Subject: Two-wheeled balancing robot with legs

We supply robots to university labs and inspection firms. Many of our customers want a small wheel-legged balancing robot that they can program, carry and knock over. We would like you to design one.

It must carry a 1 kg instrument strapped to its back and stay level with one wheel on a 150 mm step. It should roll off a 100 mm kerb, climb a 1 in 6 ramp and reach 1.4 m/s. Folded, it goes into a bay 400 mm long, 400 mm wide and 350 mm high. One person lifts it, so please keep it under 9 kg without the instrument.

Our chargers suit 22.2 V lithium packs and end in a 5.5 x 2.5 mm barrel plug. Allow for 60 W on average and a run of 1.5 hours. Use is indoors or in a dry yard, from 5 to 35 °C; we need no rain rating.

It will fall over. An emergency stop must be in reach from above and cut the drive power, and a fall on the back must not strike it. The robot must also know the pose of its legs as soon as it is switched on, because it may be lying anywhere.

We expect to sell 100 a year at about £7,500 each, which means a build cost near £4,000. A small precision machine shop will make them. It can pay for one mould for the whole robot and no more, and two fitters assemble everything with hand tools.

**Design reasoning**

**What the hips have to hold**

I size the legs at the limits: a 9 kg robot with 1 kg on its back. The wheels, at least 0.6 kg each, stand on the floor, so the hips hold at most 8.8 kg, or 43 N per leg.

Rolling off a 100 mm kerb, the robot lands at √(2 × 9.81 × 0.1) = 1.4 m/s. The legs must then give way under control. The 150 mm step sets their stroke.

**One arm or two per wheel**

The simplest leg is one swinging arm. To lift 150 mm over an 85 degree swing it must be 111 mm long, and its motor holds 43 N x 0.111 m = 4.8 N m. It also moves the wheel fore and aft whenever the height changes. It would save two drives, but it cannot put the wheel under a shifted load at a chosen height.

I choose a five-bar leg: two driven upper links and two lower links that meet at the wheel. Both motors stay on the body and share the load. The hips are 90 mm apart, the upper links 104 mm and the lower links 191 mm long. Between -15 and 70 degrees below the horizontal, the hip-to-axle height runs from 97 to 271 mm, a stroke of 174 mm. Upper links of 90 mm would give only 145 mm.

The height changes fastest near 30 degrees, at 142 mm per radian. Each hip there holds 43 x 0.142 / 2 = 3.1 N m.

**A hip drive that fits in a tube**

A frameless motor of 50 x 14 mm gives 0.42 N m continuously. Driving the link directly, it would fall short by a factor of seven. One planetary stage of 8 to 1 gives 0.42 x 8 x 0.95 = 3.2 N m, and 9 N m at peak. Teeth of 12, 36 and 84 at module 0.6 fit in a 62 mm bore.

At peak, each sun mesh carries 1.2 / (3 x 0.0036) = 111 N on a 5 mm face. With a form factor near 0.3 that is about 120 MPa at the tooth root. The flanks govern, with some 960 MPa where case-hardened 16MnCr5 bears about 1,500.

At 9 N m a leg pushes with 2 x 9 / 0.142 = 127 N. Two legs stop the kerb landing in about 50 mm of travel. Near 30 degrees the hips turn at 1.4 / 0.142 = 9.9 rad/s at touchdown, or 565 deg/s, against 720 available.

A crossed roller bearing of 25 x 41 x 8 mm takes the link's tilt in one row. Two drives sit back to back in each tube, each held by six M3 screws. At peak these carry 9 / (6 x 0.031) = 48 N each. The motor housing slides into the tube, which also carries its heat away.

**Knowing the pose at switch-on**

The sensor on the motor shaft repeats every 45 degrees of the link, and the link travels 85. A homing run is no use to a robot lying on its side. Two small magnets of opposite poles in the planet carrier's plate pass a Hall sensor, which tells the turns apart.

**Wheels without gears**

On the ramp, 10 kg needs 16 N, or 0.6 N m per wheel on a 150 mm tyre. A hub motor rated at 1.1 N m does this directly, and balancing has no gear play to fight. At 200 rpm the robot runs at 1.57 m/s.

The wheel turns on two bearings, one on each side of the tyre's middle. The front lower link is fixed to the axle and takes the motor's reaction. The rear one turns on the axle's nose in a double-row bearing.

**Links that pass each other**

Both lower links reach the same axle, so they must lie side by side. I set the rear pair in by 8.5 mm; with links 7 mm thick, 1.5 mm stays free between them. Each knee has two flanged bearings, 13 mm apart from middle to middle, with a spacer, so that the M6 bolt clamps only their inner rings.

**A cable across two moving joints**

A 3.2 mm lead brings power and data to each wheel. A loose loop outside the leg would catch on things. Instead the lead coils in a tray at the front hip, runs in the upper link, turns round the knee and lies under a strip in the lower link. Bends keep a 10 mm radius. Strip and bush are open at one side, so a lead with its plugs fitted can be laid in.

**Body, battery and stop**

A 3 mm deck and a belly plate join the two tubes. A milled box would be stiffer, but it costs more metal and machine time than two laser-cut plates.

The run needs 60 W x 1.5 h = 90 Wh. A pack of six cells in series and two in parallel holds 22.2 V x 5 Ah = 111 Wh. It lies above the hips in a printed cradle.

The stop button faces upward at the tail. One contact drops the main relay and the other opens the transistors in series with it. The face of a rubber skid stands 20 mm behind the button's head and takes a fall on the back when the knees do not.

The shell's crown is round and gives a strap no hold. A printed seat of 92 x 96 mm therefore lies over it, centred over the wheels. Its two arms share the shell's M4 screws into the cradle, and four eyes take 25 mm straps. The seat ends 72 mm ahead of the stop button's head.

**What the shop makes, and where the one mould goes**

At 100 a year, links, housings and tubes are turned and milled from 6061. Carriers, rotor hubs and axles are 7075. All four hip drives are alike, and each link serves both sides, which makes longer batches and fewer set-ups.

The single mould goes to the natural-rubber tyre. Shells, rims, caps, cable parts and the instrument's seat are sintered PA12, which needs no tool. Nylon creeps under screws, so steel sleeves carry the clamping force in the rims and brass inserts hold the threads in the cradle.

**Assembly and service**

Each hip drive is built on the bench, slid into its tube and screwed in. The deck and belly plate then join the tubes. The main board, cradle and battery go on from above, then the legs, wheels, shells and the instrument's seat. The drive plugs are in reach at the board's sides. A hip cap prises off to show the link screws, and a leg lead can be changed with the front upper link off.

**Check against the brief**

- Folded size: met. Length is at most 352 mm over the knees, width 354 mm over the tyres, and height 97 + 75 + 143 = 315 mm over the instrument's seat, which leaves 35 mm.
- Mass under 9 kg: met on estimate. The nominal figure is 8 kg; my sum of the parts is 7.9 kg and must be weighed.
- 1 kg payload: not shown for the hip drives. Standing level with the load centred over the wheels, they need 3.1 N m against 3.2 at the full 9 kg. That margin is thin, and an off-centre load or a hot motor can use it up. The torque held at 35 °C must be measured, and a stronger motor fitted if it falls short. A leaning body loads one leg more and can be held only for a short time.
- 150 mm step: met, 174 mm.
- 100 mm kerb: the drives suffice from a middle stance; the whole leg is to be tested.
- Speed: met on level ground, 1.57 m/s. Balancing takes part of that margin; how much is to be tested.
- Ramp: met for the wheel motors, 0.6 of 1.1 N m. Near 30 degrees, where each hip has only 0.1 N m left, the wheel reaction adds about 0.1 N m to the front hips going up forwards and 0.3 N m to the rear ones coming down. On the ramp the upper links must therefore stand under 10 or over 50 degrees; to be tested.
- Run time: 111 Wh against 90 Wh, met by a new pack if the average stays at 60 W; to be tested, also at 5 °C. Worn to 80%, the pack holds 89 Wh and must be replaced.
- Charger plug and pack voltage: met, 5.5 x 2.5 mm and 22.2 V.
- Emergency stop: in reach from above and cuts the drive power; clearance in a fall on the back is met by layout, and the blow is to be tested. If the robot rolls on over to its top, the button can touch the floor: its head stands about 8 mm beyond the line from skid to seat, so it needs a guard.
- Pose at switch-on: provided for, but the hip sensors wake only with the drive supply, so not while the stop is pressed. They need a supply from ahead of both the relay and its series transistors; to be tested.
- Knocking over: blows from the front and side are not shown, and must be worked out and tested.
- Programming: the model has no port for it yet; one must be added.
- Dry use: met with an open body. Motor heat at 35 °C is to be tested.
- One mould: met. Hand tools: met only if a hand-operated bench press and a soldering iron count as such, for the press fits, the inserts and the motor leads.
- 100 a year at £4,000: not costed; parts and shop hours must be priced before release. Printed covers, like drives and laser-cut plates serve it.

Some weak spots remain. The hips have no holding brake, so the body sinks when power is cut. That stays open until the buyer has answered; if it may not sink, the hips need brakes. The knee gaps have no finger guard in the model, and that need is missed. Before release each knee must get one that keeps fingers out from between the links over their whole travel, also while the body sinks; at the front knees it must leave the cable's turns room to widen. The guard's shape is still to be worked out: it has to close the 9.5 mm between the planes of the two links, and the changing angle between them. The instrument's seat rests on the shell's crown and is held by two screws in printed nylon; its hold in a fall is to be tested. An instrument much longer than the seat would crowd the stop button.

design.py (build123d, millimetres) builds the pieces and their assembly, and ends with product, the parts list, where each made piece names the folder of its shop programs. Part 1 of 4:

FILE: design.py
"""Wheel-legged balancing robot: two five-bar legs, four geared hip drives and two hub motors.

Body frame: origin midway between the hip axes, x to the rear, y to the robot's right, z up.
Pieces on a cross axis have z along that axis, counted outward from the robot's centre plane.
"""
import functools
import math
from collections import namedtuple

from build123d import *


# ---------------------------------------------------------------- features that many pieces share
PITCH = {2: 0.4, 2.5: 0.45, 3: 0.5, 4: 0.7, 5: 0.8, 6: 1.0}
CLEARANCE = {2.5: 2.7, 3: 3.4, 4: 4.5, 5: 5.5, 6: 6.6}
SUNK_HEAD = 2.24  # ISO 10642 head, in thread diameters
UP, DOWN = (Align.CENTER, Align.CENTER, Align.MIN), (Align.CENTER, Align.CENTER, Align.MAX)
Holes = namedtuple("Holes", "kind at mouth way d depth through sink counterbore", defaults=(False, 0, None))
Slot = namedtuple("Slot", "at pin mouth floor")
Bearing = namedtuple("Bearing", "code bore od width")
Round = namedtuple("Round", "radius")  # a corner is (x, y), (x, y, chamfer) or (x, y, Round(radius))


def sin(angle):
    return math.sin(math.radians(angle))


def cos(angle):
    return math.cos(math.radians(angle))


def polar(radius, *angles):
    return [(radius * cos(a), radius * sin(a)) for a in angles]


def spaced(count, first=0):
    return [first + 360 * k / count for k in range(count)]


def pilot(holes):
    """Diameter and depth of the drilled hole under a tap or a reamer."""
    if holes.kind == "tap":
        return holes.d - PITCH[holes.d], holes.depth + 2.5 * PITCH[holes.d]
    return holes.d - 0.2, holes.depth + 0.6


def drill(*patterns):
    """Cuts patterns of drilled, reamed or tapped holes into the part that is being built."""
    for h in patterns:
        with Locations(*[Location((x, y, h.mouth), (0 if h.way < 0 else 180, 0, 0)) for x, y in h.at]):
            Cylinder(h.d / 2, h.depth, align=DOWN, mode=Mode.SUBTRACT)
            if h.kind != "drill" and not h.through:
                Cylinder(pilot(h)[0] / 2, pilot(h)[1], align=DOWN, mode=Mode.SUBTRACT)
            if h.sink:
                Cone(h.d / 2, h.sink / 2, (h.sink - h.d) / 2, align=DOWN, mode=Mode.SUBTRACT)
            if h.counterbore:
                Cylinder(h.counterbore[0] / 2, h.counterbore[1], align=DOWN, mode=Mode.SUBTRACT)


def figure(corners, plane=Plane.XY):
    """A sketch through the corners, with their chamfers and radii."""
    with BuildSketch(plane) as sketch:
        with BuildLine():
            Polyline(*[c[:2] for c in corners], close=True)
        make_face()
        for x, y, size in [c for c in corners if len(c) == 3]:
            corner = sketch.vertices().sort_by_distance((x, y, 0))[0]
            fillet(corner, size.radius) if isinstance(size, Round) else chamfer(corner, size)
    return sketch.sketch


def section(corners):
    """The half section (radius, z) of a round piece."""
    return figure(corners, Plane.XZ)


def level(z):
    return Plane.XY.offset(z)


def recess(inner, outer, floor, face):
    """Cuts a ring out of a face, for lightness."""
    revolve(section([(inner, floor), (outer, floor), (outer, face), (inner, face)]), Axis.Z, mode=Mode.SUBTRACT)


# ---------------------------------------------------------------- skeleton
HIP_SPACING = 90
UPPER_LENGTH = 104
LOWER_LENGTH = 191
TRACK = 298
HIP_RANGE = (-15, 70)  # below the horizontal
LEFT, RIGHT, FRONT, REAR = -1, 1, -1, 1
STANCE = {(LEFT, FRONT): 39, (LEFT, REAR): 37, (RIGHT, FRONT): -1, (RIGHT, REAR): -3}
REAR_INSET, REAR_CAP_INSET = 8.5, 4  # the rear links, and their caps, lie this much further in than the front ones
PLAY = 0.03  # on the diameter of spigots and bonded seats
GRIP, HUB_GRIP, SEAT_GRIP = 0.02, 0.03, 0.01  # on the diameter of pins, of the rotor's hub, and of bearing seats
END_FLOAT = 0.1  # so that no pair of bearings is clamped endwise
DOWEL_FLOAT = 0.4  # a pilot centres each link, and one dowel clocks it in a radial slot that is this much longer than the pin

# ---------------------------------------------------------------- bearings
ROTOR_BEARING = Bearing("686", 6, 13, 5)
PLANET_BEARING = Bearing("625", 5, 16, 5)
OUTPUT_BEARING = Bearing("crossed roller", 25, 41, 8)
KNEE_BEARING, KNEE_FLANGE_R, KNEE_FLANGE = Bearing("F6901", 12, 24, 6), 13.25, 1.5
PIVOT_BEARING = Bearing("3900", 10, 22, 10)  # two rows in angular contact, for the overhung wheel's tilt
COVER_BEARING = Bearing("6804", 20, 32, 7)
CUP_BEARING = Bearing("688", 8, 16, 5)
PLANET_SEAT_R, KNEE_SEAT_R, PIVOT_SEAT_R, COVER_SEAT_R, CUP_SEAT_R = (
    (size.od - SEAT_GRIP) / 2 for size in (PLANET_BEARING, KNEE_BEARING, PIVOT_BEARING, COVER_BEARING, CUP_BEARING))
ROTOR_SEAT_R = ROTOR_BEARING.od / 2 + 0.01  # the finished rotor slides in, and its outer rings are bonded

# ---------------------------------------------------------------- hip tube; x away from the other tube, y up
TUBE_R, TUBE_END = 34, 71
TUBE_SEAT_R, TUBE_SEAT_FROM, TUBE_WAIST_R = 31, 14, 27
TUBE_FLAT = 33  # the deck lies on it
TUBE_WINDOW = (14, 22, 3)  # height, length, corner radius; it faces the other tube and passes the drives' plugs
TUBE_VENT, TUBE_VENT_X, TUBE_VENT_Z = (11, 6, 2.5), 15.5, 10
DECK_SCREW_Y = 10.5
BELLY_WIDTH, BELLY_SCREW_X = 12, 4.5
SHEET = 3  # deck and belly plate
DRIVE_TURN = sum(HIP_RANGE) / 2  # the gear case's x points this far below the horizontal
DRIVE_SCREW_Z, DRIVE_SCREW_ANGLES = 67, spaced(6, -40)
DRIVE_SCREW_HOLE, DRIVE_SCREW_SEAT = 3.2, 32.8
DRIVE_NOTCH_WIDTH, DRIVE_NOTCH_Z, DRIVE_NOTCH_CORNER = 8, 63.5, 1.1  # open to the tube's end, for the cutter
TUBE_SECTION = [(TUBE_R, -TUBE_END, 0.4), (TUBE_R, TUBE_END, 0.4), (TUBE_SEAT_R, TUBE_END, 0.6), (TUBE_SEAT_R, TUBE_SEAT_FROM),
                (TUBE_WAIST_R, TUBE_SEAT_FROM), (TUBE_WAIST_R, -TUBE_SEAT_FROM), (TUBE_SEAT_R, -TUBE_SEAT_FROM), (TUBE_SEAT_R, -TUBE_END, 0.6)]

# ---------------------------------------------------------------- hip drive, 8 : 1
MODULE, SHIFT, BACKLASH, PRESSURE_ANGLE = 0.6, 0.4, 0.04, 20
SUN_TEETH, PLANET_TEETH, RING_TEETH = 12, 36, 84
RATIO = 1 + RING_TEETH / SUN_TEETH
PLANET_CIRCLE, PLANET_ANGLES = MODULE * (SUN_TEETH + PLANET_TEETH) / 2, spaced(3)
SUN_TIP_R, PLANET_TIP_R = MODULE * (SUN_TEETH / 2 + 1 + SHIFT), MODULE * (PLANET_TEETH / 2 + 1 - SHIFT)
RING_TIP_R, RING_ROOT_R = 24.5, 25.7
DRIVE_R = TUBE_SEAT_R - PLAY / 2
STATOR_R, STATOR_BORE_R, STATOR_RIM, STACK, WINDING = 25, 17.5, 1.6, 14, 4  # frameless motor 50 x 14
ROTOR_R, ROTOR_BORE_R, ROTOR_OVERHANG = 16.9, 13, 2
LEAD_D, LEAD_LENGTH, LEAD_CIRCLE, LEAD_ANGLES, STATOR_TURN = 1.4, 15, 21.1, (160, 180, 200), 10
LEADS = polar(LEAD_CIRCLE, *LEAD_ANGLES)
BOARD = 1.6
HIP_BOARD_R, HIP_BOARD_Z = 25, 13.5  # the face toward the motor
MAGNET_Z, MAGNET_D, MAGNET_H = 16, 6, 2.5  # an aluminium holder keeps it clear of the shaft's steel
SHAFT_END, STEM_D, STEM_LENGTH, HOLDER_R = 19.8, 3, 4, 4
SHOULDER_R = 3.9  # bearings and hub are stacked against it; the hob runs through it
COVER_BACK, HOUSING_BACK, COVER_FACE, HUB_BACK, COVER_BOSS_R = 17, 22, 23, 25, 9
STACK_Z, HOUSING_WALL_Z, HOUSING_FLOOR_Z = 28, 47, 53
RING_Z, CASE_Z, CASE_FACE = 56, 63, 78
PLANET_Z, PLANET_BOSS_R, PLANET_BOSS_H = 57, 3.75, 0.5
PLANET_TOP = PLANET_Z + PLANET_BEARING.width
PLATE_Z, POST_Z, CARRIER_Z = 53.5, PLANET_Z - PLANET_BOSS_H, PLANET_TOP + PLANET_BOSS_H
CARRIER_R, CARRIER_BACK, CARRIER_END = 23, 67.5, 80.5
POST_R, POSTS = 3.5, polar(18.5, *spaced(3, 60))
OUTPUT_Z = 69.5
OUTPUT_TOP = OUTPUT_Z + OUTPUT_BEARING.width
RETAINER_GAP = 0.4  # under its flange, so that the retainer bears on the ring, never on the case; its screws are tightened crosswise to 0.3 N m
RETAINER_Z, RETAINER_TOP, RETAINER_R, CASE_R = CASE_FACE + RETAINER_GAP, 81, 25.7, 34.5
SEAL, SEAL_Z, COLLAR_R = (30, 37, 4), 78, 20.3  # shaft, outside, width; it runs on the link's hub and keeps the gears' grease in
SEAL_TOP = SEAL_Z + SEAL[2]
STOP_CIRCLE, STOP_ANGLE, STOP_WIDTH, STOP_HEIGHT = 31, 83, 6, 5  # the link meets a rubber buffer 1.5 degrees past each end of its range
BUFFER_BACK, LUG_LENGTH = 5, 7  # from the centre of the buffer's nose to the lug that backs it
LUG_TOP, LUG_BORE_R, LUG_R = CASE_FACE + STOP_HEIGHT, STOP_CIRCLE - STOP_WIDTH / 2, STOP_CIRCLE + STOP_WIDTH / 2
SHOULDER_Z, SUN_Z, SUN_TOP = HOUSING_WALL_Z + ROTOR_BEARING.width, PLANET_Z - 0.2, PLANET_TOP + 0.2
ROTOR_Z, ROTOR_TOP = STACK_Z - ROTOR_OVERHANG, STACK_Z + STACK + ROTOR_OVERHANG
SHAFT_R, LIP_R, ROOM_R = ROTOR_BEARING.bore / 2, 5.5, 24.5
BOSS_R = 3
SENSOR_ANGLE, HALL_SENSOR, HALL_CIRCLE = 300, (3.2, 4, 1.5), 10.7  # a linear Hall sensor in the housing reads the carrier's angle: TO-92, flat
VANE, VANE_CIRCLE, VANE_SPREAD = (5, 2), 9.5, 33  # two magnets in the carrier plate, one with north toward it and one with south
SENSOR_LEAD, SENSOR_WAY, SENSOR_WAY_R = 0.8, 4.6, 27.5  # its flat lead of three cores; width and floor of the lead's groove along the motor
SENSOR_SOCKET_R = 21  # the mouth of its socket, on the hip board's back

CASE_SCREWS, CASE_DOWELS = polar(28.3, 30, 150, 210, 330), polar(28.3, 90, 270)
COVER_SCREWS, RETAINER_SCREWS = polar(28, *spaced(4, 45)), polar(23.1, *spaced(6))
HIP_BOARD_SCREWS = polar(21, *spaced(3))
CASE_RADIAL_ANGLES = [hand * (a + DRIVE_TURN) for hand in (1, -1) for a in DRIVE_SCREW_ANGLES]  # one set for a left drive, one for a right
LINK_CIRCLE = 8.5
LINK_SCREWS, LINK_DOWEL, LINK_DOWEL_AT = polar(LINK_CIRCLE, *spaced(6)), 3, (0, LINK_CIRCLE)
PLANETS = polar(PLANET_CIRCLE, *PLANET_ANGLES)

CASE_SECTION = [(DRIVE_R, CASE_Z, 0.5), (DRIVE_R, TUBE_END), (CASE_R, TUBE_END, 0.4), (CASE_R, CASE_FACE, 0.3), (LUG_R, CASE_FACE), (LUG_R, LUG_TOP), (LUG_BORE_R, LUG_TOP),
                (LUG_BORE_R, CASE_FACE), (OUTPUT_BEARING.od / 2, CASE_FACE, 0.4), (OUTPUT_BEARING.od / 2, OUTPUT_Z), (18.5, OUTPUT_Z), (18.5, CARRIER_BACK + 0.5),
                (ROOM_R, CARRIER_BACK + 0.5), (ROOM_R, CASE_Z, 0.3)]
CASE_BOLT_HOLES = Holes("drill", CASE_SCREWS, CASE_FACE, -1, CLEARANCE[2.5], CASE_FACE - CASE_Z, True, counterbore=(5, 3))
CASE_RETAINER_HOLES = Holes("tap", RETAINER_SCREWS, CASE_FACE, -1, 2.5, 6)
CASE_TRAY_HOLES = Holes("tap", polar(30.6, 120, 240), CASE_FACE, -1, 2.5, 4.8)  # a front drive carries the cable tray
CASE_DOWEL_HOLES = Holes("ream", CASE_DOWELS, CASE_Z, 1, 2.5 - GRIP, 4.5)
RETAINER_SECTION = [(OUTPUT_BEARING.od / 2 - PLAY, OUTPUT_TOP), (OUTPUT_BEARING.od / 2 - PLAY, RETAINER_Z), (RETAINER_R, RETAINER_Z), (RETAINER_R, RETAINER_TOP, 0.3),
                    (COLLAR_R, RETAINER_TOP), (COLLAR_R, SEAL_TOP), (SEAL[1] / 2, SEAL_TOP, 0.4), (SEAL[1] / 2, SEAL_Z), (17.5, SEAL_Z), (17.5, OUTPUT_TOP)]
RETAINER_HOLES = Holes("drill", RETAINER_SCREWS, RETAINER_TOP, -1, CLEARANCE[2.5], RETAINER_TOP - RETAINER_Z, True)
RING_SECTION = [(DRIVE_R - 0.1, RING_Z, 0.3), (DRIVE_R - 0.1, CASE_Z, 0.3), (RING_TIP_R, CASE_Z), (RING_TIP_R, RING_Z)]
RING_BOLT_HOLES = Holes("drill", CASE_SCREWS, CASE_Z, -1, CLEARANCE[2.5], CASE_Z - RING_Z, True)
RING_DOWEL_HOLES = Holes("ream", CASE_DOWELS, CASE_Z, -1, 2.5, CASE_Z - RING_Z, True)
HOUSING_SECTION = [(DRIVE_R - 0.02, HOUSING_BACK, 0.6), (DRIVE_R - 0.02, RING_Z, 0.3), (ROOM_R, RING_Z, 0.3), (ROOM_R, HOUSING_FLOOR_Z), (LIP_R, HOUSING_FLOOR_Z),
                   (LIP_R, SHOULDER_Z), (ROTOR_SEAT_R, SHOULDER_Z), (ROTOR_SEAT_R, HOUSING_WALL_Z, 0.3),
                   (STATOR_R - 0.7, HOUSING_WALL_Z), (STATOR_R - 0.7, STACK_Z + STACK), (STATOR_R + PLAY / 2, STACK_Z + STACK), (STATOR_R + PLAY / 2, HOUSING_BACK, 0.3)]
HOUSING_RECESS = (9, 24, 49.5)  # from and to which radius, floor
SENSOR_SLOT_R = HOUSING_RECESS[1] - SENSOR_WAY / 2  # the sensor's lead is laid through the wall, and sealed in with silicone
HOUSING_WAIST = (27.5, 31, 46)  # radius, from, to; between the tapped holes of its two ends
HOUSING_BOLT_HOLES = Holes("tap", CASE_SCREWS, RING_Z, -1, 2.5, 7)
HOUSING_DOWEL_HOLES = Holes("ream", CASE_DOWELS, RING_Z, -1, 2.5, 4.7)
HOUSING_COVER_HOLES = Holes("tap", COVER_SCREWS, HOUSING_BACK, 1, 2.5, 6)
COVER_BEARING_Z = HUB_BACK - ROTOR_BEARING.width
MOTOR_COVER_SECTION = [(HIP_BOARD_R, HIP_BOARD_Z), (HIP_BOARD_R, COVER_BACK), (DRIVE_R - 0.25, COVER_BACK, 0.5), (DRIVE_R - 0.25, HOUSING_BACK), (STATOR_R, HOUSING_BACK),
                       (STATOR_R, COVER_FACE, 0.3), (COVER_BOSS_R, COVER_FACE), (COVER_BOSS_R, HUB_BACK), (ROTOR_SEAT_R, HUB_BACK, 0.3), (ROTOR_SEAT_R, COVER_BEARING_Z - END_FLOAT),
                       (LIP_R, COVER_BEARING_Z - END_FLOAT), (LIP_R, HIP_BOARD_Z)]
MOTOR_COVER_RECESS = (COVER_BOSS_R, 18, 19.5)  # from and to which radius, floor
MOTOR_COVER_HOLES = Holes("drill", COVER_SCREWS, COVER_BACK, 1, CLEARANCE[2.5], HOUSING_BACK - COVER_BACK, True)
MOTOR_COVER_LEAD_HOLES = Holes("drill", LEADS, COVER_BACK, 1, 3, COVER_FACE - COVER_BACK, True)
MOTOR_COVER_BOARD_HOLES = Holes("tap", HIP_BOARD_SCREWS, HIP_BOARD_Z, 1, 2.5, 5.5)
HUB_SECTION = [(4, HUB_BACK), (4, ROTOR_Z), (ROTOR_BORE_R - PLAY / 2, ROTOR_Z, 0.5), (ROTOR_BORE_R - PLAY / 2, ROTOR_TOP), (14, ROTOR_TOP), (14, ROTOR_TOP + 1),
               (4, ROTOR_TOP + 1), (4, HOUSING_WALL_Z), (SHAFT_R - HUB_GRIP / 2, HOUSING_WALL_Z, 0.3), (SHAFT_R - HUB_GRIP / 2, HUB_BACK)]
HUB_HOLES = Holes("drill", polar(8.3, *spaced(6)), ROTOR_TOP + 1, -1, 6.5, ROTOR_TOP + 1 - ROTOR_Z, True)
STEM_FLOOR = SHAFT_END + STEM_LENGTH + 0.5
SUN_SECTION = [(0, STEM_FLOOR + 0.55), (STEM_D / 2, STEM_FLOOR), (STEM_D / 2, SHAFT_END), (SHAFT_R, SHAFT_END, 0.3), (SHAFT_R, SHOULDER_Z), (SHOULDER_R, SHOULDER_Z),
               (SHOULDER_R, SUN_Z), (SUN_TIP_R, SUN_Z), (SUN_TIP_R, SUN_TOP), (0, SUN_TOP)]
HOLDER_POCKET = Holes("drill", [(0, 0)], MAGNET_Z + 0.5, 1, MAGNET_D + 0.1, MAGNET_H - 0.5)
HOLDER_SECTION = [(0, HOLDER_POCKET.mouth), (HOLDER_R, HOLDER_POCKET.mouth), (HOLDER_R, SHAFT_END), ((STEM_D - PLAY) / 2, SHAFT_END),
                  ((STEM_D - PLAY) / 2, SHAFT_END + STEM_LENGTH, 0.3), (0, SHAFT_END + STEM_LENGTH)]
PLANET_SECTION = [(PLANET_TIP_R, PLANET_Z), (PLANET_TIP_R, PLANET_TOP), (PLANET_SEAT_R, PLANET_TOP, 0.3), (PLANET_SEAT_R, PLANET_Z, 0.3)]
CARRIER_SECTION = [(0, POST_Z), (CARRIER_R, POST_Z), (CARRIER_R, CARRIER_BACK, 0.3), (14.5, CARRIER_BACK), (14.5, OUTPUT_Z), (OUTPUT_BEARING.bore / 2, OUTPUT_Z),
                   (OUTPUT_BEARING.bore / 2, CARRIER_END, 0.5), (0, CARRIER_END)]
CARRIER_PIN_HOLES = Holes("ream", PLANETS, PLANET_TOP, 1, PLANET_BEARING.bore - GRIP, 4)
CARRIER_POST_HOLES = Holes("tap", POSTS, POST_Z, 1, 3, 6)
CARRIER_LINK_HOLES = Holes("tap", LINK_SCREWS, CARRIER_END, -1, 3, 8)
CARRIER_DOWEL_HOLE = Holes("ream", [LINK_DOWEL_AT], CARRIER_END, -1, LINK_DOWEL - GRIP, 6)
CARRIER_PLATE_SECTION = [(CARRIER_R, PLATE_Z), (CARRIER_R, PLANET_Z), (6, PLANET_Z), (6, PLATE_Z, 0.3)]
PLATE_PIN_HOLES = Holes("ream", PLANETS, PLANET_Z, -1, PLANET_BEARING.bore, PLANET_Z - PLATE_Z, True)
PLATE_SCREW_HOLES = Holes("drill", POSTS, PLATE_Z, 1, CLEARANCE[3], POST_Z - PLATE_Z, True, sink=SUNK_HEAD * 3)
PLATE_VANE_HOLES = Holes("drill", polar(VANE_CIRCLE, SENSOR_ANGLE - VANE_SPREAD, SENSOR_ANGLE + VANE_SPREAD), PLATE_Z, 1, VANE[0] + 0.1, VANE[1] + 0.1)

# ---------------------------------------------------------------- upper links; x from the hip to the knee
ROOT_R, KNEE_R, WAIST_RADIUS, ROOT_FLANK, KNEE_FLANK = 37, 22, 62, 28, 24
UPPER_IN, UPPER_OUT, PAD_R, PAD_TOP = 87, 96, 35, 97
LINK_HUB_R, HUB_LEAD_IN = SEAL[0] / 2, 0.6
KNEE_EYE_R, KNEE_IN = 20.5, 85  # the eye is raised on its inner side
KNEE_TOP, FLANGE_ROOM_R = 104, KNEE_FLANGE_R + 0.25  # two flanged bearings share one bore
KNEE_FLOAT = 0.3  # under the outer flange, so that the bolt clamps only the inner rings
KNEE_BOSS_R, KNEE_BOSS_TOP = 15, KNEE_TOP - KNEE_FLANGE - KNEE_FLOAT
LINK_EDGE, PAD_EDGE = 1, 0.4
DOG_ANGLES, DOG_SIZE, DOG_CIRCLE, DOG_Z = (26, -26), (5.5, 8, 1), 32, 79
STOP_GROOVE_END, STOP_GROOVE_TOP, REAR_RECESS = 40, LUG_TOP + 0.5, (LINK_HUB_R, RETAINER_R + 0.3, 83)  # in the rear link's inner face
POCKET_R, POCKET_FLOOR, CATCH_R, CATCH_TOP = 25, 90, 25.8, 92  # under the cap
SOCKET_TOP, SCREW_SEAT = CARRIER_END + 0.2, POCKET_FLOOR - REAR_CAP_INSET
WHEEL_CABLE, CABLE_BEND = 3.2, 10  # 2 x 0.34 mm2 and a CAN pair, for continuous flexing
CHANNEL, STRIP_WIDTH, STRIP_THICK = 3.5, 8, 2  # the cable's way, and the flush strip that shuts it
BUSH_PLAY, BUSH_CORNER = 0.4, 2.2  # a bush fills each window that the cable's plug has to pass
CABLE_SIDE, CABLE_DEPTH = (STRIP_WIDTH - WHEEL_CABLE) / 2, STRIP_THICK + CHANNEL / 2  # a set screw presses the bush, and with it the cable, against the window's wall
CABLE_SCREW = (3, 8)
UPPER_BUSH, UPPER_BEND, UPPER_CLAMP = (46, 70), 52, 58
UPPER_CHANNEL, CHANNEL_SLANT, CHANNEL_TURN_R, TAIL_START = 6, 30, 15, 12  # it leaves the hub on a tangent, between the dogs; the bush's tail shuts it from there on
KNEE_COIL, KNEE_COIL_Z, COIL_LEAD = 175, (98, 103.5), 65  # length and levels of the cable's turns round the knee's boss, and their ends' angle from the links
LINK_SCREW_HOLES = Holes("drill", LINK_SCREWS, POCKET_FLOOR, -1, CLEARANCE[3], POCKET_FLOOR - SOCKET_TOP, True, counterbore=(6, POCKET_FLOOR - SCREW_SEAT))
LINK_SLOT = Slot(LINK_DOWEL_AT, LINK_DOWEL, SOCKET_TOP, SCREW_SEAT - 1)
CAP_R, CAP_TOP, CAP_WALL = 32, 99.5, 1.2
CLIP_COUNT, CLIP_TURN, CLIP_WIDTH, CLIP_THICK, CLIP_BARB = 4, 20, 9, 1.3, 0.5  # two clips straddle the cable's channel
PRY_NOTCH = (3.5, 8, 1)  # depth, width and height, under the cap's rim at one clip

# ---------------------------------------------------------------- cable tray, on each front gear case, inside the stops
TRAY_R, TRAY_WALL, TRAY_FLOOR, TRAY_TOP, TRAY_PLAY = LUG_BORE_R - 0.2, 1.1, 83.4, UPPER_IN - 0.5, 0.2  # the link is its lid
TRAY_SECTION = [(LINK_HUB_R + 0.6, SEAL_TOP + TRAY_PLAY), (COLLAR_R + TRAY_PLAY, SEAL_TOP + TRAY_PLAY), (COLLAR_R + TRAY_PLAY, RETAINER_TOP, 0.3), (TRAY_R, RETAINER_TOP), (TRAY_R, TRAY_TOP),
                (TRAY_R - TRAY_WALL, TRAY_TOP, 0.3), (TRAY_R - TRAY_WALL, TRAY_FLOOR), (LINK_HUB_R + 0.6, TRAY_FLOOR, 0.3)]
TRAY_FOOT, TRAY_FOOT_R = 2, 3.2
TRAY_HEAD_ROOM = Holes("drill", RETAINER_SCREWS, RETAINER_TOP, 1, 5.2, 1.6)  # over the retainer's screws
HIP_COIL, HIP_COIL_Z, HIP_COIL_CROSS = 157.5, (TRAY_FLOOR + UPPER_IN) / 2, 160  # the cable's free length in it, its level, and the angle over which it crosses from wall to hub
COIL_INNER_R, COIL_OUTER_R = LINK_HUB_R + 0.1 + WHEEL_CABLE / 2, TRAY_R - TRAY_WALL - CHANNEL / 2
TIE_BUNDLE, TIE_STRAP, TIE_HEAD = 5.4, (2.5, 1), (3.6, 5, 4.7)
SPOUT_R, SPOUT_END, TIE_Z = 39.5, 68, 71.5  # a spout leads it out on a tangent and turns it inward, between the tubes; a tie holds it on the spout's tongue
SPOUT_RUN = math.sqrt(SPOUT_R ** 2 - COIL_OUTER_R ** 2)
COIL_ENTRY, COIL_EXIT = 180 + math.degrees(math.atan2(SPOUT_RUN, COIL_OUTER_R)), CHANNEL_SLANT - 90  # on the gear case, and on the link
SPOUT = Rot(0, 0, COIL_ENTRY - 90) * Pos(0, COIL_OUTER_R)  # x runs out along the spout
TIE_PLACE = SPOUT * Pos(SPOUT_RUN - (TIE_BUNDLE - WHEEL_CABLE) / 2, 0, TIE_Z)

# ---------------------------------------------------------------- knees and lower links; x from the knee to the wheel
LOWER_IN, LOWER_OUT, EYE_R, LOWER_WAIST = 105.5, 112.5, 21, 11
DISC_R, DISC_IN, DISC_OUT = 27, 114, 122
PIN_R, PIN_BORE_R, PIN_END = KNEE_BEARING.bore / 2, CLEARANCE[6] / 2, 117.5
KNEE_RING_R, KNEE_WASHER = 7.5, (6.4, 17, 3)
KNEE_PIN_SECTION = [(PIN_R, KNEE_IN + 0.5, 0.5), (PIN_R, KNEE_TOP), (KNEE_RING_R, KNEE_TOP), (KNEE_RING_R, KNEE_TOP + 0.5), (10, KNEE_TOP + 0.5, 0.3), (10, LOWER_IN, 0.3),
                    (PIN_R + GRIP / 2, LOWER_IN), (PIN_R + GRIP / 2, LOWER_OUT - 1), (PIN_R - PLAY, LOWER_OUT - 0.5), (PIN_R - PLAY, PIN_END, 0.3), (PIN_BORE_R, PIN_END), (PIN_BORE_R, KNEE_IN + 0.5)]
SPACER_Z, SPACER_TOP = KNEE_IN + KNEE_BEARING.width, KNEE_TOP - KNEE_BEARING.width
SPACER_COLLAR_R, SPACER_STEP = KNEE_BEARING.od / 2 - 0.15, 2.5  # the collar keeps it on the bore's axis until the pin is in
KNEE_SPACER_SECTION = [(KNEE_RING_R, SPACER_Z), (KNEE_RING_R, SPACER_Z + SPACER_STEP), (SPACER_COLLAR_R, SPACER_Z + SPACER_STEP, 0.3), (SPACER_COLLAR_R, SPACER_TOP - SPACER_STEP, 0.3),
                       (KNEE_RING_R, SPACER_TOP - SPACER_STEP), (KNEE_RING_R, SPACER_TOP), (PIN_R + 0.05, SPACER_TOP, 0.3), (PIN_R + 0.05, SPACER_Z, 0.3)]
DISC_SECTION = [(10, LOWER_OUT), (10, DISC_IN), (DISC_R, DISC_IN, Round(2)), (DISC_R, DISC_OUT, Round(2)), (PIN_BORE_R, DISC_OUT), (PIN_BORE_R, PIN_END + 0.5),
                (PIN_R, PIN_END + 0.5), (PIN_R, LOWER_OUT, 0.3)]
DISC_RECESS = (10, 21, 119.5)  # from and to which radius, floor
NOSE_R, CABLE_BORE, CABLE_OFFSET = PIVOT_BEARING.bore / 2, 3.8, 7.2
AXLE_DOWEL, AXLE_DOWEL_AT = 2.5, (0, 7.5)
LOWER_CHANNEL, LOWER_JAW, LOWER_BUSH, LOWER_BEND = (28, 128), (46, 58), (122, 140), 124
LOWER_STRIP, LOWER_CLAMPS = (LOWER_JAW[0], LOWER_BUSH[1]), (sum(LOWER_JAW) / 2, sum(LOWER_BUSH) / 2)
CONNECTOR, CONNECTOR_X = (25, 8.3, 6.9), 156  # the hub motor's plug and socket lie on the link, behind the wheel
REAR_LOWER_IN, REAR_LOWER_OUT = LOWER_IN - REAR_INSET, LOWER_OUT - REAR_INSET
PIVOT_SHIM = (10, 16, 0.5)
PIVOT_Z = LOWER_IN - PIVOT_SHIM[2] - PIVOT_BEARING.width
PIVOT_EYE_R, PIVOT_EYE_Z, PIVOT_LIP_R = 19.5, PIVOT_Z - 1, 8  # the eye is raised on its inner side
NOTCHES = Holes("drill", [(LOWER_LENGTH + x, y) for x, y in polar(10.5, *spaced(3))], PIVOT_EYE_Z, 1, 5, 1.5)  # in the lip, for pushing the bearing out
LOWER_KNEE_HOLE = Holes("ream", [(0, 0)], LOWER_IN, 1, 2 * PIN_R, LOWER_OUT - LOWER_IN, True)
LOWER_AXLE_HOLE = Holes("ream", [(LOWER_LENGTH, 0)], LOWER_IN, 1, 2 * NOSE_R, LOWER_OUT - LOWER_IN, True)
LOWER_SLOT = Slot((LOWER_LENGTH, AXLE_DOWEL_AT[1]), AXLE_DOWEL, LOWER_IN, LOWER_OUT)
REAR_KNEE_HOLE = LOWER_KNEE_HOLE._replace(mouth=REAR_LOWER_OUT, way=-1)
WASHER_Z, WASHER_BRIM = PIVOT_EYE_Z - 1.7, PIVOT_EYE_Z - 0.3  # it clamps the inner ring, and its brim keeps the link on the bearing
PIVOT_WASHER_SECTION = [(9, WASHER_Z), (9, WASHER_BRIM), (6.5, WASHER_BRIM), (6.5, PIVOT_Z), (CLEARANCE[5] / 2, PIVOT_Z), (CLEARANCE[5] / 2, WASHER_Z)]

# ---------------------------------------------------------------- hub motor
DRUM_R, DRUM_IN, CUP_Z, CUP_FLOOR, DRUM_OUT, SPIGOT_R, SPIGOT_TOP = 43, 128, 131, 162, 167, 11, 170
CUP_FACE, RIM_HUB_R = 164.5, 21
WHEEL_STACK_Z, WHEEL_STACK, WHEEL_WINDING = 137, 16, 3
WHEEL_STACK_TOP = WHEEL_STACK_Z + WHEEL_STACK
WHEEL_STATOR_R, WHEEL_STATOR_BORE_R, MAGNET_RING_R, MAGNET_RING_BORE_R = 33.5, 18, 38, 34
STUB_R, COVER_SEAT_Z, CUP_SEAT_Z = COVER_BEARING.bore / 2, 129.5, 163
COVER_SEAT_TOP, CUP_SEAT_TOP = COVER_SEAT_Z + COVER_BEARING.width, CUP_SEAT_Z + CUP_BEARING.width
WHEEL_BOARD_Z, WHEEL_BOARD_R, WHEEL_BOARD_BORE_R = 156.5, 33, 10.6
WHEEL_CABLE_R, WHEEL_BOARD_TURN = 14.6, -40  # the board is turned so that the lead's pads lie over the axle's well
AXLE_FACE, AXLE_FLANGE_R, AXLE_NECK_R = WHEEL_BOARD_Z - 2.2, 19.5, 4.6
WHEEL_LEADS = polar(30, -14, 0, 14)
ENCODER_RING, ENCODER_Z, SENSOR_R = (10, 20, 5), 156, 13.2  # bore, outside, height; the sensor stands beside it, level with its middle
ENCODER_TOP, ENCODER_SEAT_R = ENCODER_Z + ENCODER_RING[2], ENCODER_RING[1] / 2 + 0.05
ENCODER_LIP_R, ENCODER_LIP_Z = ENCODER_SEAT_R + 1.2, ENCODER_TOP - 1
AXLE_WELL, AXLE_WELL_WIDTH, AXLE_WELL_FLOOR = (-17, -5), 5.5, 143.5  # the lead swings out to its pads in it, and is potted there against a pull
AXLE_SLIT = (LOWER_OUT - 2, 125.5)  # it leaves the stub sideways, between link and drum
WHEEL_BOARD_SCREWS, AXLE_BOSSES = (polar(15, *spaced(3, 60 + turn)) for turn in (0, WHEEL_BOARD_TURN))
DRUM_SCREWS, RIM_SCREWS = polar(40.5, *spaced(6)), polar(16, *spaced(6, 13))
NOSE_Z = PIVOT_Z + 0.5
AXLE_SECTION = [(0, NOSE_Z), (NOSE_R, NOSE_Z, 0.5), (NOSE_R, LOWER_OUT), (STUB_R - 0.05, LOWER_OUT, 0.3), (STUB_R - 0.05, COVER_SEAT_Z - 1), (STUB_R, COVER_SEAT_Z - 0.5),
                (STUB_R, COVER_SEAT_TOP), (11.5, COVER_SEAT_TOP), (11.5, WHEEL_STACK_Z + 0.5), (WHEEL_STATOR_BORE_R - PLAY / 2, WHEEL_STACK_Z + 0.5, 0.5), (WHEEL_STATOR_BORE_R - PLAY / 2, WHEEL_STACK_TOP),
                (AXLE_FLANGE_R, WHEEL_STACK_TOP), (AXLE_FLANGE_R, WHEEL_BOARD_Z), (AXLE_NECK_R, WHEEL_BOARD_Z), (AXLE_NECK_R, CUP_SEAT_Z),
                (CUP_BEARING.bore / 2, CUP_SEAT_Z), (CUP_BEARING.bore / 2, CUP_SEAT_TOP, 0.3), (0, CUP_SEAT_TOP)]
AXLE_SCREW_HOLE = Holes("tap", [(0, 0)], NOSE_Z, 1, 5, 12)
AXLE_DOWEL_HOLE = Holes("ream", [AXLE_DOWEL_AT], LOWER_OUT, 1, AXLE_DOWEL - GRIP, 6)
AXLE_CABLE_HOLE = Holes("drill", [(-CABLE_OFFSET, 0)], LOWER_OUT, 1, CABLE_BORE, AXLE_FACE - LOWER_OUT, True)
AXLE_BOARD_HOLES = Holes("tap", AXLE_BOSSES, WHEEL_BOARD_Z, -1, 2.5, 5.5)
DRUM_COVER_SECTION = [(DRUM_R + 1, DRUM_IN, 0.4), (DRUM_R + 1, CUP_Z), (MAGNET_RING_R, CUP_Z), (MAGNET_RING_R, CUP_Z + 1.5, 0.3), (19, CUP_Z + 1.5), (19, COVER_SEAT_TOP, 0.3),
                      (COVER_SEAT_R, COVER_SEAT_TOP, 0.4), (COVER_SEAT_R, COVER_SEAT_Z - END_FLOAT), (14, COVER_SEAT_Z - END_FLOAT), (14, COVER_SEAT_Z - 0.5), (STUB_R + 0.3, COVER_SEAT_Z - 0.5), (STUB_R + 0.3, DRUM_IN)]
DRUM_COVER_RECESS = (19, 36, 130)  # from and to which radius, floor
DRUM_COVER_HOLES = Holes("drill", DRUM_SCREWS, DRUM_IN, 1, CLEARANCE[2.5], CUP_Z - DRUM_IN, True, sink=SUNK_HEAD * 2.5)
CUP_SECTION = [(DRUM_R, CUP_Z), (DRUM_R, CUP_FACE, Round(2)), (RIM_HUB_R, CUP_FACE), (RIM_HUB_R, DRUM_OUT, 0.3), (SPIGOT_R, DRUM_OUT), (SPIGOT_R, SPIGOT_TOP, 0.5), (7, SPIGOT_TOP), (7, CUP_SEAT_TOP), (CUP_SEAT_R, CUP_SEAT_TOP),
               (CUP_SEAT_R, ENCODER_TOP, 0.3), (ENCODER_SEAT_R, ENCODER_TOP), (ENCODER_SEAT_R, ENCODER_LIP_Z, 0.3), (MAGNET_RING_R - 1, ENCODER_LIP_Z), (MAGNET_RING_R - 1, WHEEL_STACK_TOP + 1),
               (MAGNET_RING_R + PLAY / 2, WHEEL_STACK_TOP + 1), (MAGNET_RING_R + PLAY / 2, CUP_Z, 0.3)]
CUP_RECESS = (ENCODER_LIP_R, MAGNET_RING_R - 1, CUP_FLOOR)  # over the board's parts
CUP_COVER_HOLES = Holes("tap", DRUM_SCREWS, CUP_Z, 1, 2.5, 6)
CUP_RIM_HOLES = Holes("tap", RIM_SCREWS, DRUM_OUT, -1, 3, DRUM_OUT - CUP_FLOOR, True)

# ---------------------------------------------------------------- rim and tyre; the tyre's z is counted from its middle
TYRE_R, TYRE_WALL, BEAD_R, FLANGE_R, BARREL_R = 75, 2.3, 53, 56.5, 50.5
BEAD_HALF, RIM_HALF, FOAM_THICK, FOAM_R = 22.5, 25, 20, 71.5
RIM_IN, RIM_OUT, RIM_FACE = TRACK / 2 - RIM_HALF, TRACK / 2 + RIM_HALF, 172.5
SPOKES, SPOKE_OFFSET, SPOKE_WIDTH, SPOKE_RIB, SPOKE_TOP, SPOKE_TIP, SPOKE_HEEL = 5, 16.5, 12, 8, 175, 10, 19
SPOKE_TURN, SPOKE_SLIT = 47, 1  # the rim's lip is slit on each side of a spoke
HUB_CAP_R, HUB_CAP_TOP, HUB_CAP_NOTCH = 13, 175.5, (0.8, 3)  # depth and width of two notches in its brim
WINDOW_EDGE = 1.2  # the blend round each window between the spokes
SLEEVE_D, SLEEVE_HEAD = 5, (7.5, 1)  # each rim screw clamps a headed steel sleeve to the cup, and not the nylon
SIDEWALL = [(FLANGE_R + 0.2, 25.5), (64, 27.8), (70.5, 26.7)]
SIDEWALL_RINGS, SIDEWALL_RING_R = [(61.3, 27.3), (63.3, 27.6)], 0.45
SHOULDER = [(72.4, 25.3), (73.4, 22.8)]
TYRE_POCKET = [(58, FOAM_THICK), (64.6, 23.8), (71.3, FOAM_THICK)]  # inside a sidewall
GROOVE_Z, GROOVE_WIDTH, TREAD_DEPTH = 7, 1, 1
SIPES, SIPE = 30, [(5, 13.5, 4), (2.5, 15, 2.6), (-4.5, 20, 2), (-5, 21, 1.3), (-6, 29, 1.3)]  # along the tread, across it, width
SIPE_FLOOR = [(74.7, 0), (72, 24), (66.7, 29.5)]

# ---------------------------------------------------------------- deck, boards and battery
DECK_TOP = TUBE_FLAT + SHEET
DECK_FRONT, DECK_REAR, DECK_HALF, DECK_BEND = -87, 109, 38, 3
TAB_HALF, TAB_BOTTOM, CHIN_Y, CHIN_Z = 29, -12.5, 24.5, -7
Post = namedtuple("Post", "d flats height stud depth")
STANDOFF, PILLAR = Post(3, 5.5, 6, 6, 4.5), Post(4, 7, 20, 8, 8)
STANDOFFS = [(x, y) for x in (-64, 26, 92) for y in (-32, 32)]
PILLARS = [(x, y) for x in (-73, 103) for y in (-32, 32)]
MAIN_BOARD = (-68, 98, 36)  # front, rear, half width
MAIN_BOARD_Z = DECK_TOP + STANDOFF.height
CRADLE_Z, CRADLE_FLOOR, CRADLE_WALL, CRADLE_TOP = DECK_TOP + PILLAR.height, 3, 2.5, 106
BATTERY, BATTERY_X = (138, 58, 44), 14  # 6S2P of 18650 cells with its protection board
BAY_FRONT, BAY_REAR, BAY_HALF = BATTERY_X - BATTERY[0] / 2 - 0.5, BATTERY_X + BATTERY[0] / 2 + 0.5, BATTERY[1] / 2 + 0.5
CRADLE_FRONT, FLOOR_END, TAIL_X, TAIL_BOTTOM = -79, 128, 152, 66
CRADLE_SIDE = [(BAY_FRONT - CRADLE_WALL, CRADLE_Z), (FLOOR_END, CRADLE_Z), (TAIL_X, TAIL_BOTTOM, Round(4)), (TAIL_X, 79, Round(4)), (FLOOR_END, 92), (104, 108, Round(5)), (67, 114, Round(12)),
               (48, 107, Round(5)), (37, 123, Round(2)), (24, 113, Round(12)), (14, CRADLE_TOP), (-25, CRADLE_TOP), (BAY_FRONT - CRADLE_WALL, 85)]
CRADLE_TAIL = [(PILLARS[-1][0], 92), (PILLARS[-1][0], CRADLE_Z), *CRADLE_SIDE[1:5]]  # where the walls are twice as thick
KEY_ROOM_R = 3.8  # the walls go round the rear screws' heads as two towers
TOWER_SILL = 88  # above it each tower is open toward its side plate, which would cut it to a feather edge
ROOF_FRONT, ROOF_TOP, ROOF = 101, 82, 3  # the stop button, the power switch and the charge socket face upward on it
STOP_X, ROOF_PARTS = 133, (113, 18)  # the stop button's head stands 10 over the side plates' edges, free for a palm, and 20 ahead of the skid's face
SKID, SKID_AT, SKID_CORNER = (20, 48, 12), (148, 68), 5  # a rubber block takes a fall on the back; x and z of its seat
SKID_SOCKET, SKID_BACK = 2, 4.5  # its socket's walls and floor
STRAP_WIDTH, STRAP_THICK, STRAP_SCREWS = 26, 2, [(BAY_FRONT - 5, 0), (BAY_REAR + 5, 0)]
PAD_SIZE = (120, 24, CRADLE_TOP - CRADLE_Z - CRADLE_FLOOR - BATTERY[2])
LEAD_WINDOW = (94, 50)  # front edge and width; the battery's plug stands under it
STOP_HOLE, SWITCH_HOLE, SOCKET_HOLE = 16.2, 15, 12.2
STOP_RISE, STOP_THREAD, STOP_DEEP, STOP_TAG, STOP_TAG_PITCH = 20.5, 9.5, 14.5, 5, (8, 5.5)
RECEIVER, RECEIVER_X, RECEIVER_HOLE_Y = (12, 26, 6), -72, 19
INSERT_LENGTH = {3: 4, 4: 6}

# ---------------------------------------------------------------- sockets and cables
BOARD_TOP = MAIN_BOARD_Z + BOARD
HIP_SOCKET_X, WHEEL_SOCKET_X = 8, -36  # Micro-Fit 3.0, at both side edges of the main board
DRIVE_SOCKET_H, DRIVE_PLUG, PEG_INSET, LOW_SOCKET_H, BATTERY_SOCKET_H = 3.7, 10, 4.6, 2.5, 4.2
HIP_CABLE_AT = (14, 0)  # on the hip board
FRONT_SOCKETS = {"lamp": -12, "receiver": RECEIVER_HOLE_Y}
REAR_SOCKETS, SIDE_SOCKET_X = {"stop": -20, "battery": 8}, 78
FUSE_PEG = (84.75, -10.4)  # the middle of the main fuse's holder
LAMP_SOCKET = (-12, 8)
HIP_CABLE = 1.8  # flat, six silicone cores of 0.5 mm2: two for each pole, two for CAN
BATTERY_WIRE, THIN_WIRE, RECEIVER_CABLE = 3.6, 1.4, 1.8
TAG_Y, PIN_PITCH, BATTERY_PITCH = 3.5, 2, 7.2  # solder tags of the panel's parts, small sockets, XT60

# ---------------------------------------------------------------- nose shell, lamp and side plates
SHELL_WALL, SHELL_EDGE, CHIN_EDGE = 2.5, 0.6, 1  # the blends of its edge and of the chin's two screw wells
SHELL_RIBS = [(-70, -15, -89, -21, 30, 2.8), (-65, 8, -111, 8, 42, 3), (-58, 26, -114, 45, 52, 3.1), (-48, 37, -103, 87, 58, 2.8),
              (-30, 42, -62, 119, 60, 2.4), (-5, 42, -10, 133, 56, 2.2), (40, 42, 40, 136, 50, 2.1), (90, 42, 90, 128, 41, 2.1)]  # foot x, z; crown x, z; half width; fullness
SHELL_CHIN = [(-104, -19), (-92, -19), (-88, -13), (-87.5, -4)]
SHELL_JAW = [(46, 14), (36, -3), (25, -14)]  # y, z

SHELL_BOTTOM = -17.5
SHELL_ARCH = [(-87.5, 14), (-85.5, 30), (-79, 43), (-68, 52), (-54, 56), (-39, 58), (-26, 58)]
SHELL_BROW = [(-19, 64), (-15, 81), (-7, 97), (7, 108), (28, 118), (52, 128), (76, 141)]
SHELL_SCREW, SHELL_SCREW_TILT, SHELL_BOSS = (-30, 49.5, 94), 30, 7
SCREW_BOSS_R = 6
LAMP_AT, LAMP_TILT = (-111.5, 0, 41), 3
BEZEL_R, LAMP_RING_R, LAMP_RING_BORE_R, LAMP_DOT_R = 25.5, 21.5, 18.5, 6
LAMP_DEPTH, LAMP_FLANGE, LAMP_BOARD_Z, LAMP_BOARD_R = 9, 2, -15.5, 34
LAMP_BARS, LAMP_BAR = 6, (8.5, 16.8, 3.2)  # from, to, width
MASK_RIM_Z, MASK_EYE_Z = -1.5, -7.5
LAMP_SCREWS = polar(30, *spaced(3, 90))
PLATE_AT, PLATE_TOE, PLATE_LEAN, PLATE_THICK = (0, -63, 42), 3.5, 18, 4
PLATE_OUTLINE = [(4, 1, Round(6)), (100, 11, Round(300)), (171, 24, Round(10)), (88, 88, Round(42)), (17, 55, Round(18))]
PLATE_SCREWS = [(22, 39), (91, 72), (143, 34)]
PLATE_BOSS = (11, 7, 3)  # radius, height and edge of the boss behind the front screw
SCREW_SINK = 0.8  # the shells' screw heads lie this far under the surface
SEAT_TABLE, SEAT_THICK, SEAT_TOP = (92, 96, 8), 6, 143  # the instrument's seat lies over the crown, centred over the wheels
SEAT_KEEL, SEAT_ARM, SEAT_ARM_WIDTH, SEAT_FOOT = (84, 48, 7), 5, 20, 86  # the keel rests on the crown; thickness, width and lower end of the arms
STRAP_EYE, STRAP_EYE_PITCH = (28, 4, 1.5), (52, 82)  # for straps 25 wide


# ================================================================ gear teeth
def flank(teeth, shift, thinner, radii):
    """Radius and half angle of an involute tooth at each radius."""
    base = MODULE * teeth / 2 * cos(PRESSURE_ANGLE)
    involute = lambda a: math.degrees(math.tan(a) - a)
    half = math.degrees((MODULE * (math.pi / 2 + 2 * shift * math.tan(math.radians(PRESSURE_ANGLE))) - thinner) / (MODULE * teeth))
    return [(r, half + involute(math.radians(PRESSURE_ANGLE)) - involute(math.acos(min(base / r, 1)))) for r in radii]


def toothed(teeth, shift, thinner, root, tip, first=0):
    """The outline of a spur wheel, with a tooth at the angle first."""
    start = max(root, MODULE * teeth / 2 * cos(PRESSURE_ANGLE))
    side = flank(teeth, shift, thinner, (start, 0.6 * start + 0.4 * tip, tip))
    foot = side[0][1]
    rise, fall = ([polar(r, hand * half)[0] for r, half in side] for hand in (-1, 1))
    with BuildLine() as tooth:
        ThreePointArc(*rise)
        Line(rise[-1], fall[-1])
        ThreePointArc(*fall[::-1])
        Polyline(fall[0], *(polar(root, foot, 360 / teeth - foot) if root < start else []), *polar(start, 360 / teeth - foot))
    return Face(Wire([edge.rotate(Axis.Z, a) for a in spaced(teeth, first) for edge in tooth.edges()]))


def ring_bore():
    """The ring gear's toothed bore: a ring tooth stands on x."""
    return toothed(RING_TEETH, -SHIFT, -BACKLASH, RING_TIP_R - 0.05, RING_ROOT_R, 180 / RING_TEETH)


# ================================================================ chassis
def radial(angle, radius, z):
    """On a round piece's surface, with z pointing out."""
    return Location(Plane((*polar(radius, angle)[0], z), x_dir=(0, 0, 1), z_dir=(cos(angle), sin(angle), 0)))


def drive_notches():
    """The seats of the drive screws' heads, seen along the tube."""
    with BuildSketch() as notches:
        with PolarLocations(DRIVE_SCREW_SEAT, len(DRIVE_SCREW_ANGLES), DRIVE_SCREW_ANGLES[0]):
            RectangleRounded(4, DRIVE_NOTCH_WIDTH, DRIVE_NOTCH_CORNER, align=(Align.MIN, Align.CENTER))
    return notches.sketch


def make_hip_tube():
    with BuildPart() as tube:
        revolve(section(TUBE_SECTION), Axis.Z)
        with Locations((0, TUBE_FLAT + 1, 0)):
            Box(TUBE_R, 2, 2 * DECK_HALF + 0.4, mode=Mode.SUBTRACT)
        with Locations((0, -TUBE_R, 0)):
            Box(2 * TUBE_R, 2 * SHEET, BELLY_WIDTH + 0.2, mode=Mode.SUBTRACT)
        with BuildSketch(Plane.YZ):
            RectangleRounded(*TUBE_WINDOW)
        extrude(amount=-TUBE_R, mode=Mode.SUBTRACT)
        with BuildSketch(Plane.XZ):
            with Locations((TUBE_VENT_X, TUBE_VENT_Z), (TUBE_VENT_X, -TUBE_VENT_Z)):
                RectangleRounded(*TUBE_VENT)
        extrude(amount=TUBE_R, mode=Mode.SUBTRACT)
        with Locations(*[radial(90, TUBE_R, z) for z in (-DECK_SCREW_Y, DECK_SCREW_Y)]):
            Cylinder(4 / 2, 10, align=DOWN, mode=Mode.SUBTRACT)
        with Locations(*[Pos(x, 0, 0) * radial(270, TUBE_R, 0) for x in (-BELLY_SCREW_X, BELLY_SCREW_X)]):
            Cylinder(3 / 2, 10, align=DOWN, mode=Mode.SUBTRACT)
        for hand in (1, -1):
            extrude(level(hand * DRIVE_NOTCH_Z) * drive_notches(), TUBE_END - DRIVE_NOTCH_Z, dir=(0, 0, hand), mode=Mode.SUBTRACT)
        with Locations(*[radial(a, TUBE_R, z) for a in DRIVE_SCREW_ANGLES for z in (-DRIVE_SCREW_Z, DRIVE_SCREW_Z)]):
            Cylinder(DRIVE_SCREW_HOLE / 2, 4, align=DOWN, mode=Mode.SUBTRACT)
    return tube.part


HIP_X = (-HIP_SPACING / 2, HIP_SPACING / 2)
DECK_TUBE_HOLES = Holes("drill", [(x, y) for x in HIP_X for y in (-DECK_SCREW_Y, DECK_SCREW_Y)], DECK_TOP, -1, CLEARANCE[4], SHEET, True)
DECK_POST_HOLES = [Holes("drill", places, DECK_TOP, -1, CLEARANCE[post.d], SHEET, True) for places, post in ((STANDOFFS, STANDOFF), (PILLARS, PILLAR))]
DECK_BEND_X = DECK_FRONT + SHEET + DECK_BEND
DECK_HALF_OUTLINE = [(DECK_BEND_X + 3, TAB_HALF), (DECK_BEND_X + 3, DECK_HALF, Round(3)), (DECK_REAR, DECK_HALF, Round(6))]
TAB_CORNER = Round(4)
DECK_WINDOWS = [(x, (28, 12, 3)) for x in HIP_X] + [(0, (36, 52, 6)), (88, (18, 48, 6))]  # for lightness, and for the main board's relay and fuse


def deck_sketch(tip=None):
    """The deck as far as its bend, or laid flat with its tab reaching to tip."""
    half = [(tip, TAB_HALF, TAB_CORNER) if tip else (DECK_BEND_X, TAB_HALF), *DECK_HALF_OUTLINE]
    with BuildSketch(level(TUBE_FLAT)) as sketch:
        add(figure([*[(x, -y, *corner) for x, y, *corner in half], *half[::-1]]))
        for x, window in DECK_WINDOWS:
            with Locations((x, 0)):
                RectangleRounded(*window, mode=Mode.SUBTRACT)
        for holes in (DECK_TUBE_HOLES, *DECK_POST_HOLES):
            with Locations(*holes.at):
                Circle(holes.d / 2, mode=Mode.SUBTRACT)
    return sketch.sketch


def make_deck():
    """The chassis plate; its front is bent down to carry the shell's chin."""
    axis_z = TUBE_FLAT - DECK_BEND
    with BuildPart() as deck:
        extrude(deck_sketch(), SHEET, dir=(0, 0, 1))
        with BuildSketch(Plane.XZ):
            with Locations((DECK_BEND_X, axis_z)):
                Circle(DECK_BEND + SHEET)
                Circle(DECK_BEND, mode=Mode.SUBTRACT)
                Rectangle(10, 10, align=(Align.MAX, Align.MIN), mode=Mode.INTERSECT)
        extrude(amount=TAB_HALF, both=True)
        tab = [(-TAB_HALF, axis_z), (-TAB_HALF, TAB_BOTTOM, TAB_CORNER), (TAB_HALF, TAB_BOTTOM, TAB_CORNER), (TAB_HALF, axis_z)]
        extrude(figure(tab, Plane.YZ.offset(DECK_FRONT)), SHEET, dir=(1, 0, 0))
        with Locations(*[Location((DECK_FRONT, y, CHIN_Z), (0, 90, 0)) for y in (-CHIN_Y, CHIN_Y)]):
            Cylinder(3 / 2, SHEET, align=UP, mode=Mode.SUBTRACT)
    return deck.part


BELLY_LENGTH = HIP_SPACING + 19
BELLY_HOLES = Holes("drill", [(x + dx, 0) for x in HIP_X for dx in (-BELLY_SCREW_X, BELLY_SCREW_X)], -TUBE_R, 1, CLEARANCE[3], SHEET, True, sink=SUNK_HEAD * 3)


def make_belly_plate():
    with BuildPart() as plate:
        with BuildSketch(level(-TUBE_R)):
            RectangleRounded(BELLY_LENGTH, BELLY_WIDTH, 2)
        extrude(amount=SHEET)
        drill(BELLY_HOLES)
    return plate.part


# ================================================================ hip drive
def stop_lugs():
    with BuildSketch() as lugs:
        for hand in (1, -1):
            with Locations(Rot(0, 0, hand * STOP_ANGLE) * Pos(STOP_CIRCLE, hand * (BUFFER_BACK + LUG_LENGTH / 2))):
                Rectangle(3 * STOP_WIDTH, LUG_LENGTH)
        Circle(LUG_R, mode=Mode.INTERSECT)
        Circle(LUG_BORE_R, mode=Mode.SUBTRACT)
    return lugs.sketch


def make_gear_case():
    with BuildPart() as case:
        revolve(section(CASE_SECTION), Axis.Z)
        recess(LUG_BORE_R, LUG_R, CASE_FACE, LUG_TOP)
        extrude(level(CASE_FACE) * stop_lugs(), STOP_HEIGHT, dir=(0, 0, 1))
        drill(CASE_BOLT_HOLES, CASE_RETAINER_HOLES, CASE_TRAY_HOLES, CASE_DOWEL_HOLES)
        with Locations(*[radial(a, TUBE_SEAT_R, DRIVE_SCREW_Z) for a in CASE_RADIAL_ANGLES]):
            Cylinder(3 / 2, 8, align=DOWN, mode=Mode.SUBTRACT)
    return case.part


def make_stop_buffer():
    with BuildPart() as buffer:
        with BuildSketch():
            Circle(STOP_WIDTH / 2)
            Rectangle(BUFFER_BACK, STOP_WIDTH, align=(Align.MIN, Align.CENTER))
        extrude(amount=STOP_HEIGHT)
    return buffer.part


def make_bearing_retainer():
    with BuildPart() as retainer:
        revolve(section(RETAINER_SECTION), Axis.Z)
        drill(RETAINER_HOLES)
    return retainer.part


def make_ring_gear():
    with BuildPart() as ring:
        revolve(section(RING_SECTION), Axis.Z)
        extrude(level(RING_Z) * ring_bore(), CASE_Z - RING_Z, dir=(0, 0, 1), mode=Mode.SUBTRACT)
        drill(RING_BOLT_HOLES, RING_DOWEL_HOLES)
    return ring.part


def make_sun_shaft():
    with BuildPart() as shaft:
        revolve(section(SUN_SECTION), Axis.Z)
        with BuildSketch(level(SHOULDER_Z)):
            Circle(SUN_TIP_R + 1)
            add(toothed(SUN_TEETH, SHIFT, BACKLASH, SUN_TIP_R - 2.25 * MODULE, SUN_TIP_R - 0.01), mode=Mode.SUBTRACT)
        extrude(amount=SUN_TOP - SHOULDER_Z, mode=Mode.SUBTRACT)
    return shaft.part


def make_magnet_holder():
    with BuildPart() as holder:
        revolve(section(HOLDER_SECTION), Axis.Z)
        drill(HOLDER_POCKET)
    return holder.part


def make_planet():
    with BuildPart() as planet:
        revolve(section(PLANET_SECTION), Axis.Z)
        extrude(level(PLANET_Z) * toothed(PLANET_TEETH, -SHIFT, BACKLASH, PLANET_TIP_R - 2.25 * MODULE, PLANET_TIP_R - 0.01), PLANET_BEARING.width, dir=(0, 0, 1), mode=Mode.INTERSECT)
    return planet.part


def make_carrier():
    with BuildPart() as carrier:
        revolve(section(CARRIER_SECTION), Axis.Z)
        with BuildSketch(level(POST_Z)):  # room for the planets, between three posts
            Circle(CARRIER_R + 1)
            with Locations(*POSTS):
                Circle(POST_R, mode=Mode.SUBTRACT)
        extrude(amount=CARRIER_Z - POST_Z, mode=Mode.SUBTRACT)
        with Locations(*[(x, y, PLANET_TOP) for x, y in PLANETS]):
            Cylinder(PLANET_BOSS_R, PLANET_BOSS_H, align=UP)
        drill(CARRIER_PIN_HOLES, CARRIER_POST_HOLES, CARRIER_LINK_HOLES, CARRIER_DOWEL_HOLE)
    return carrier.part
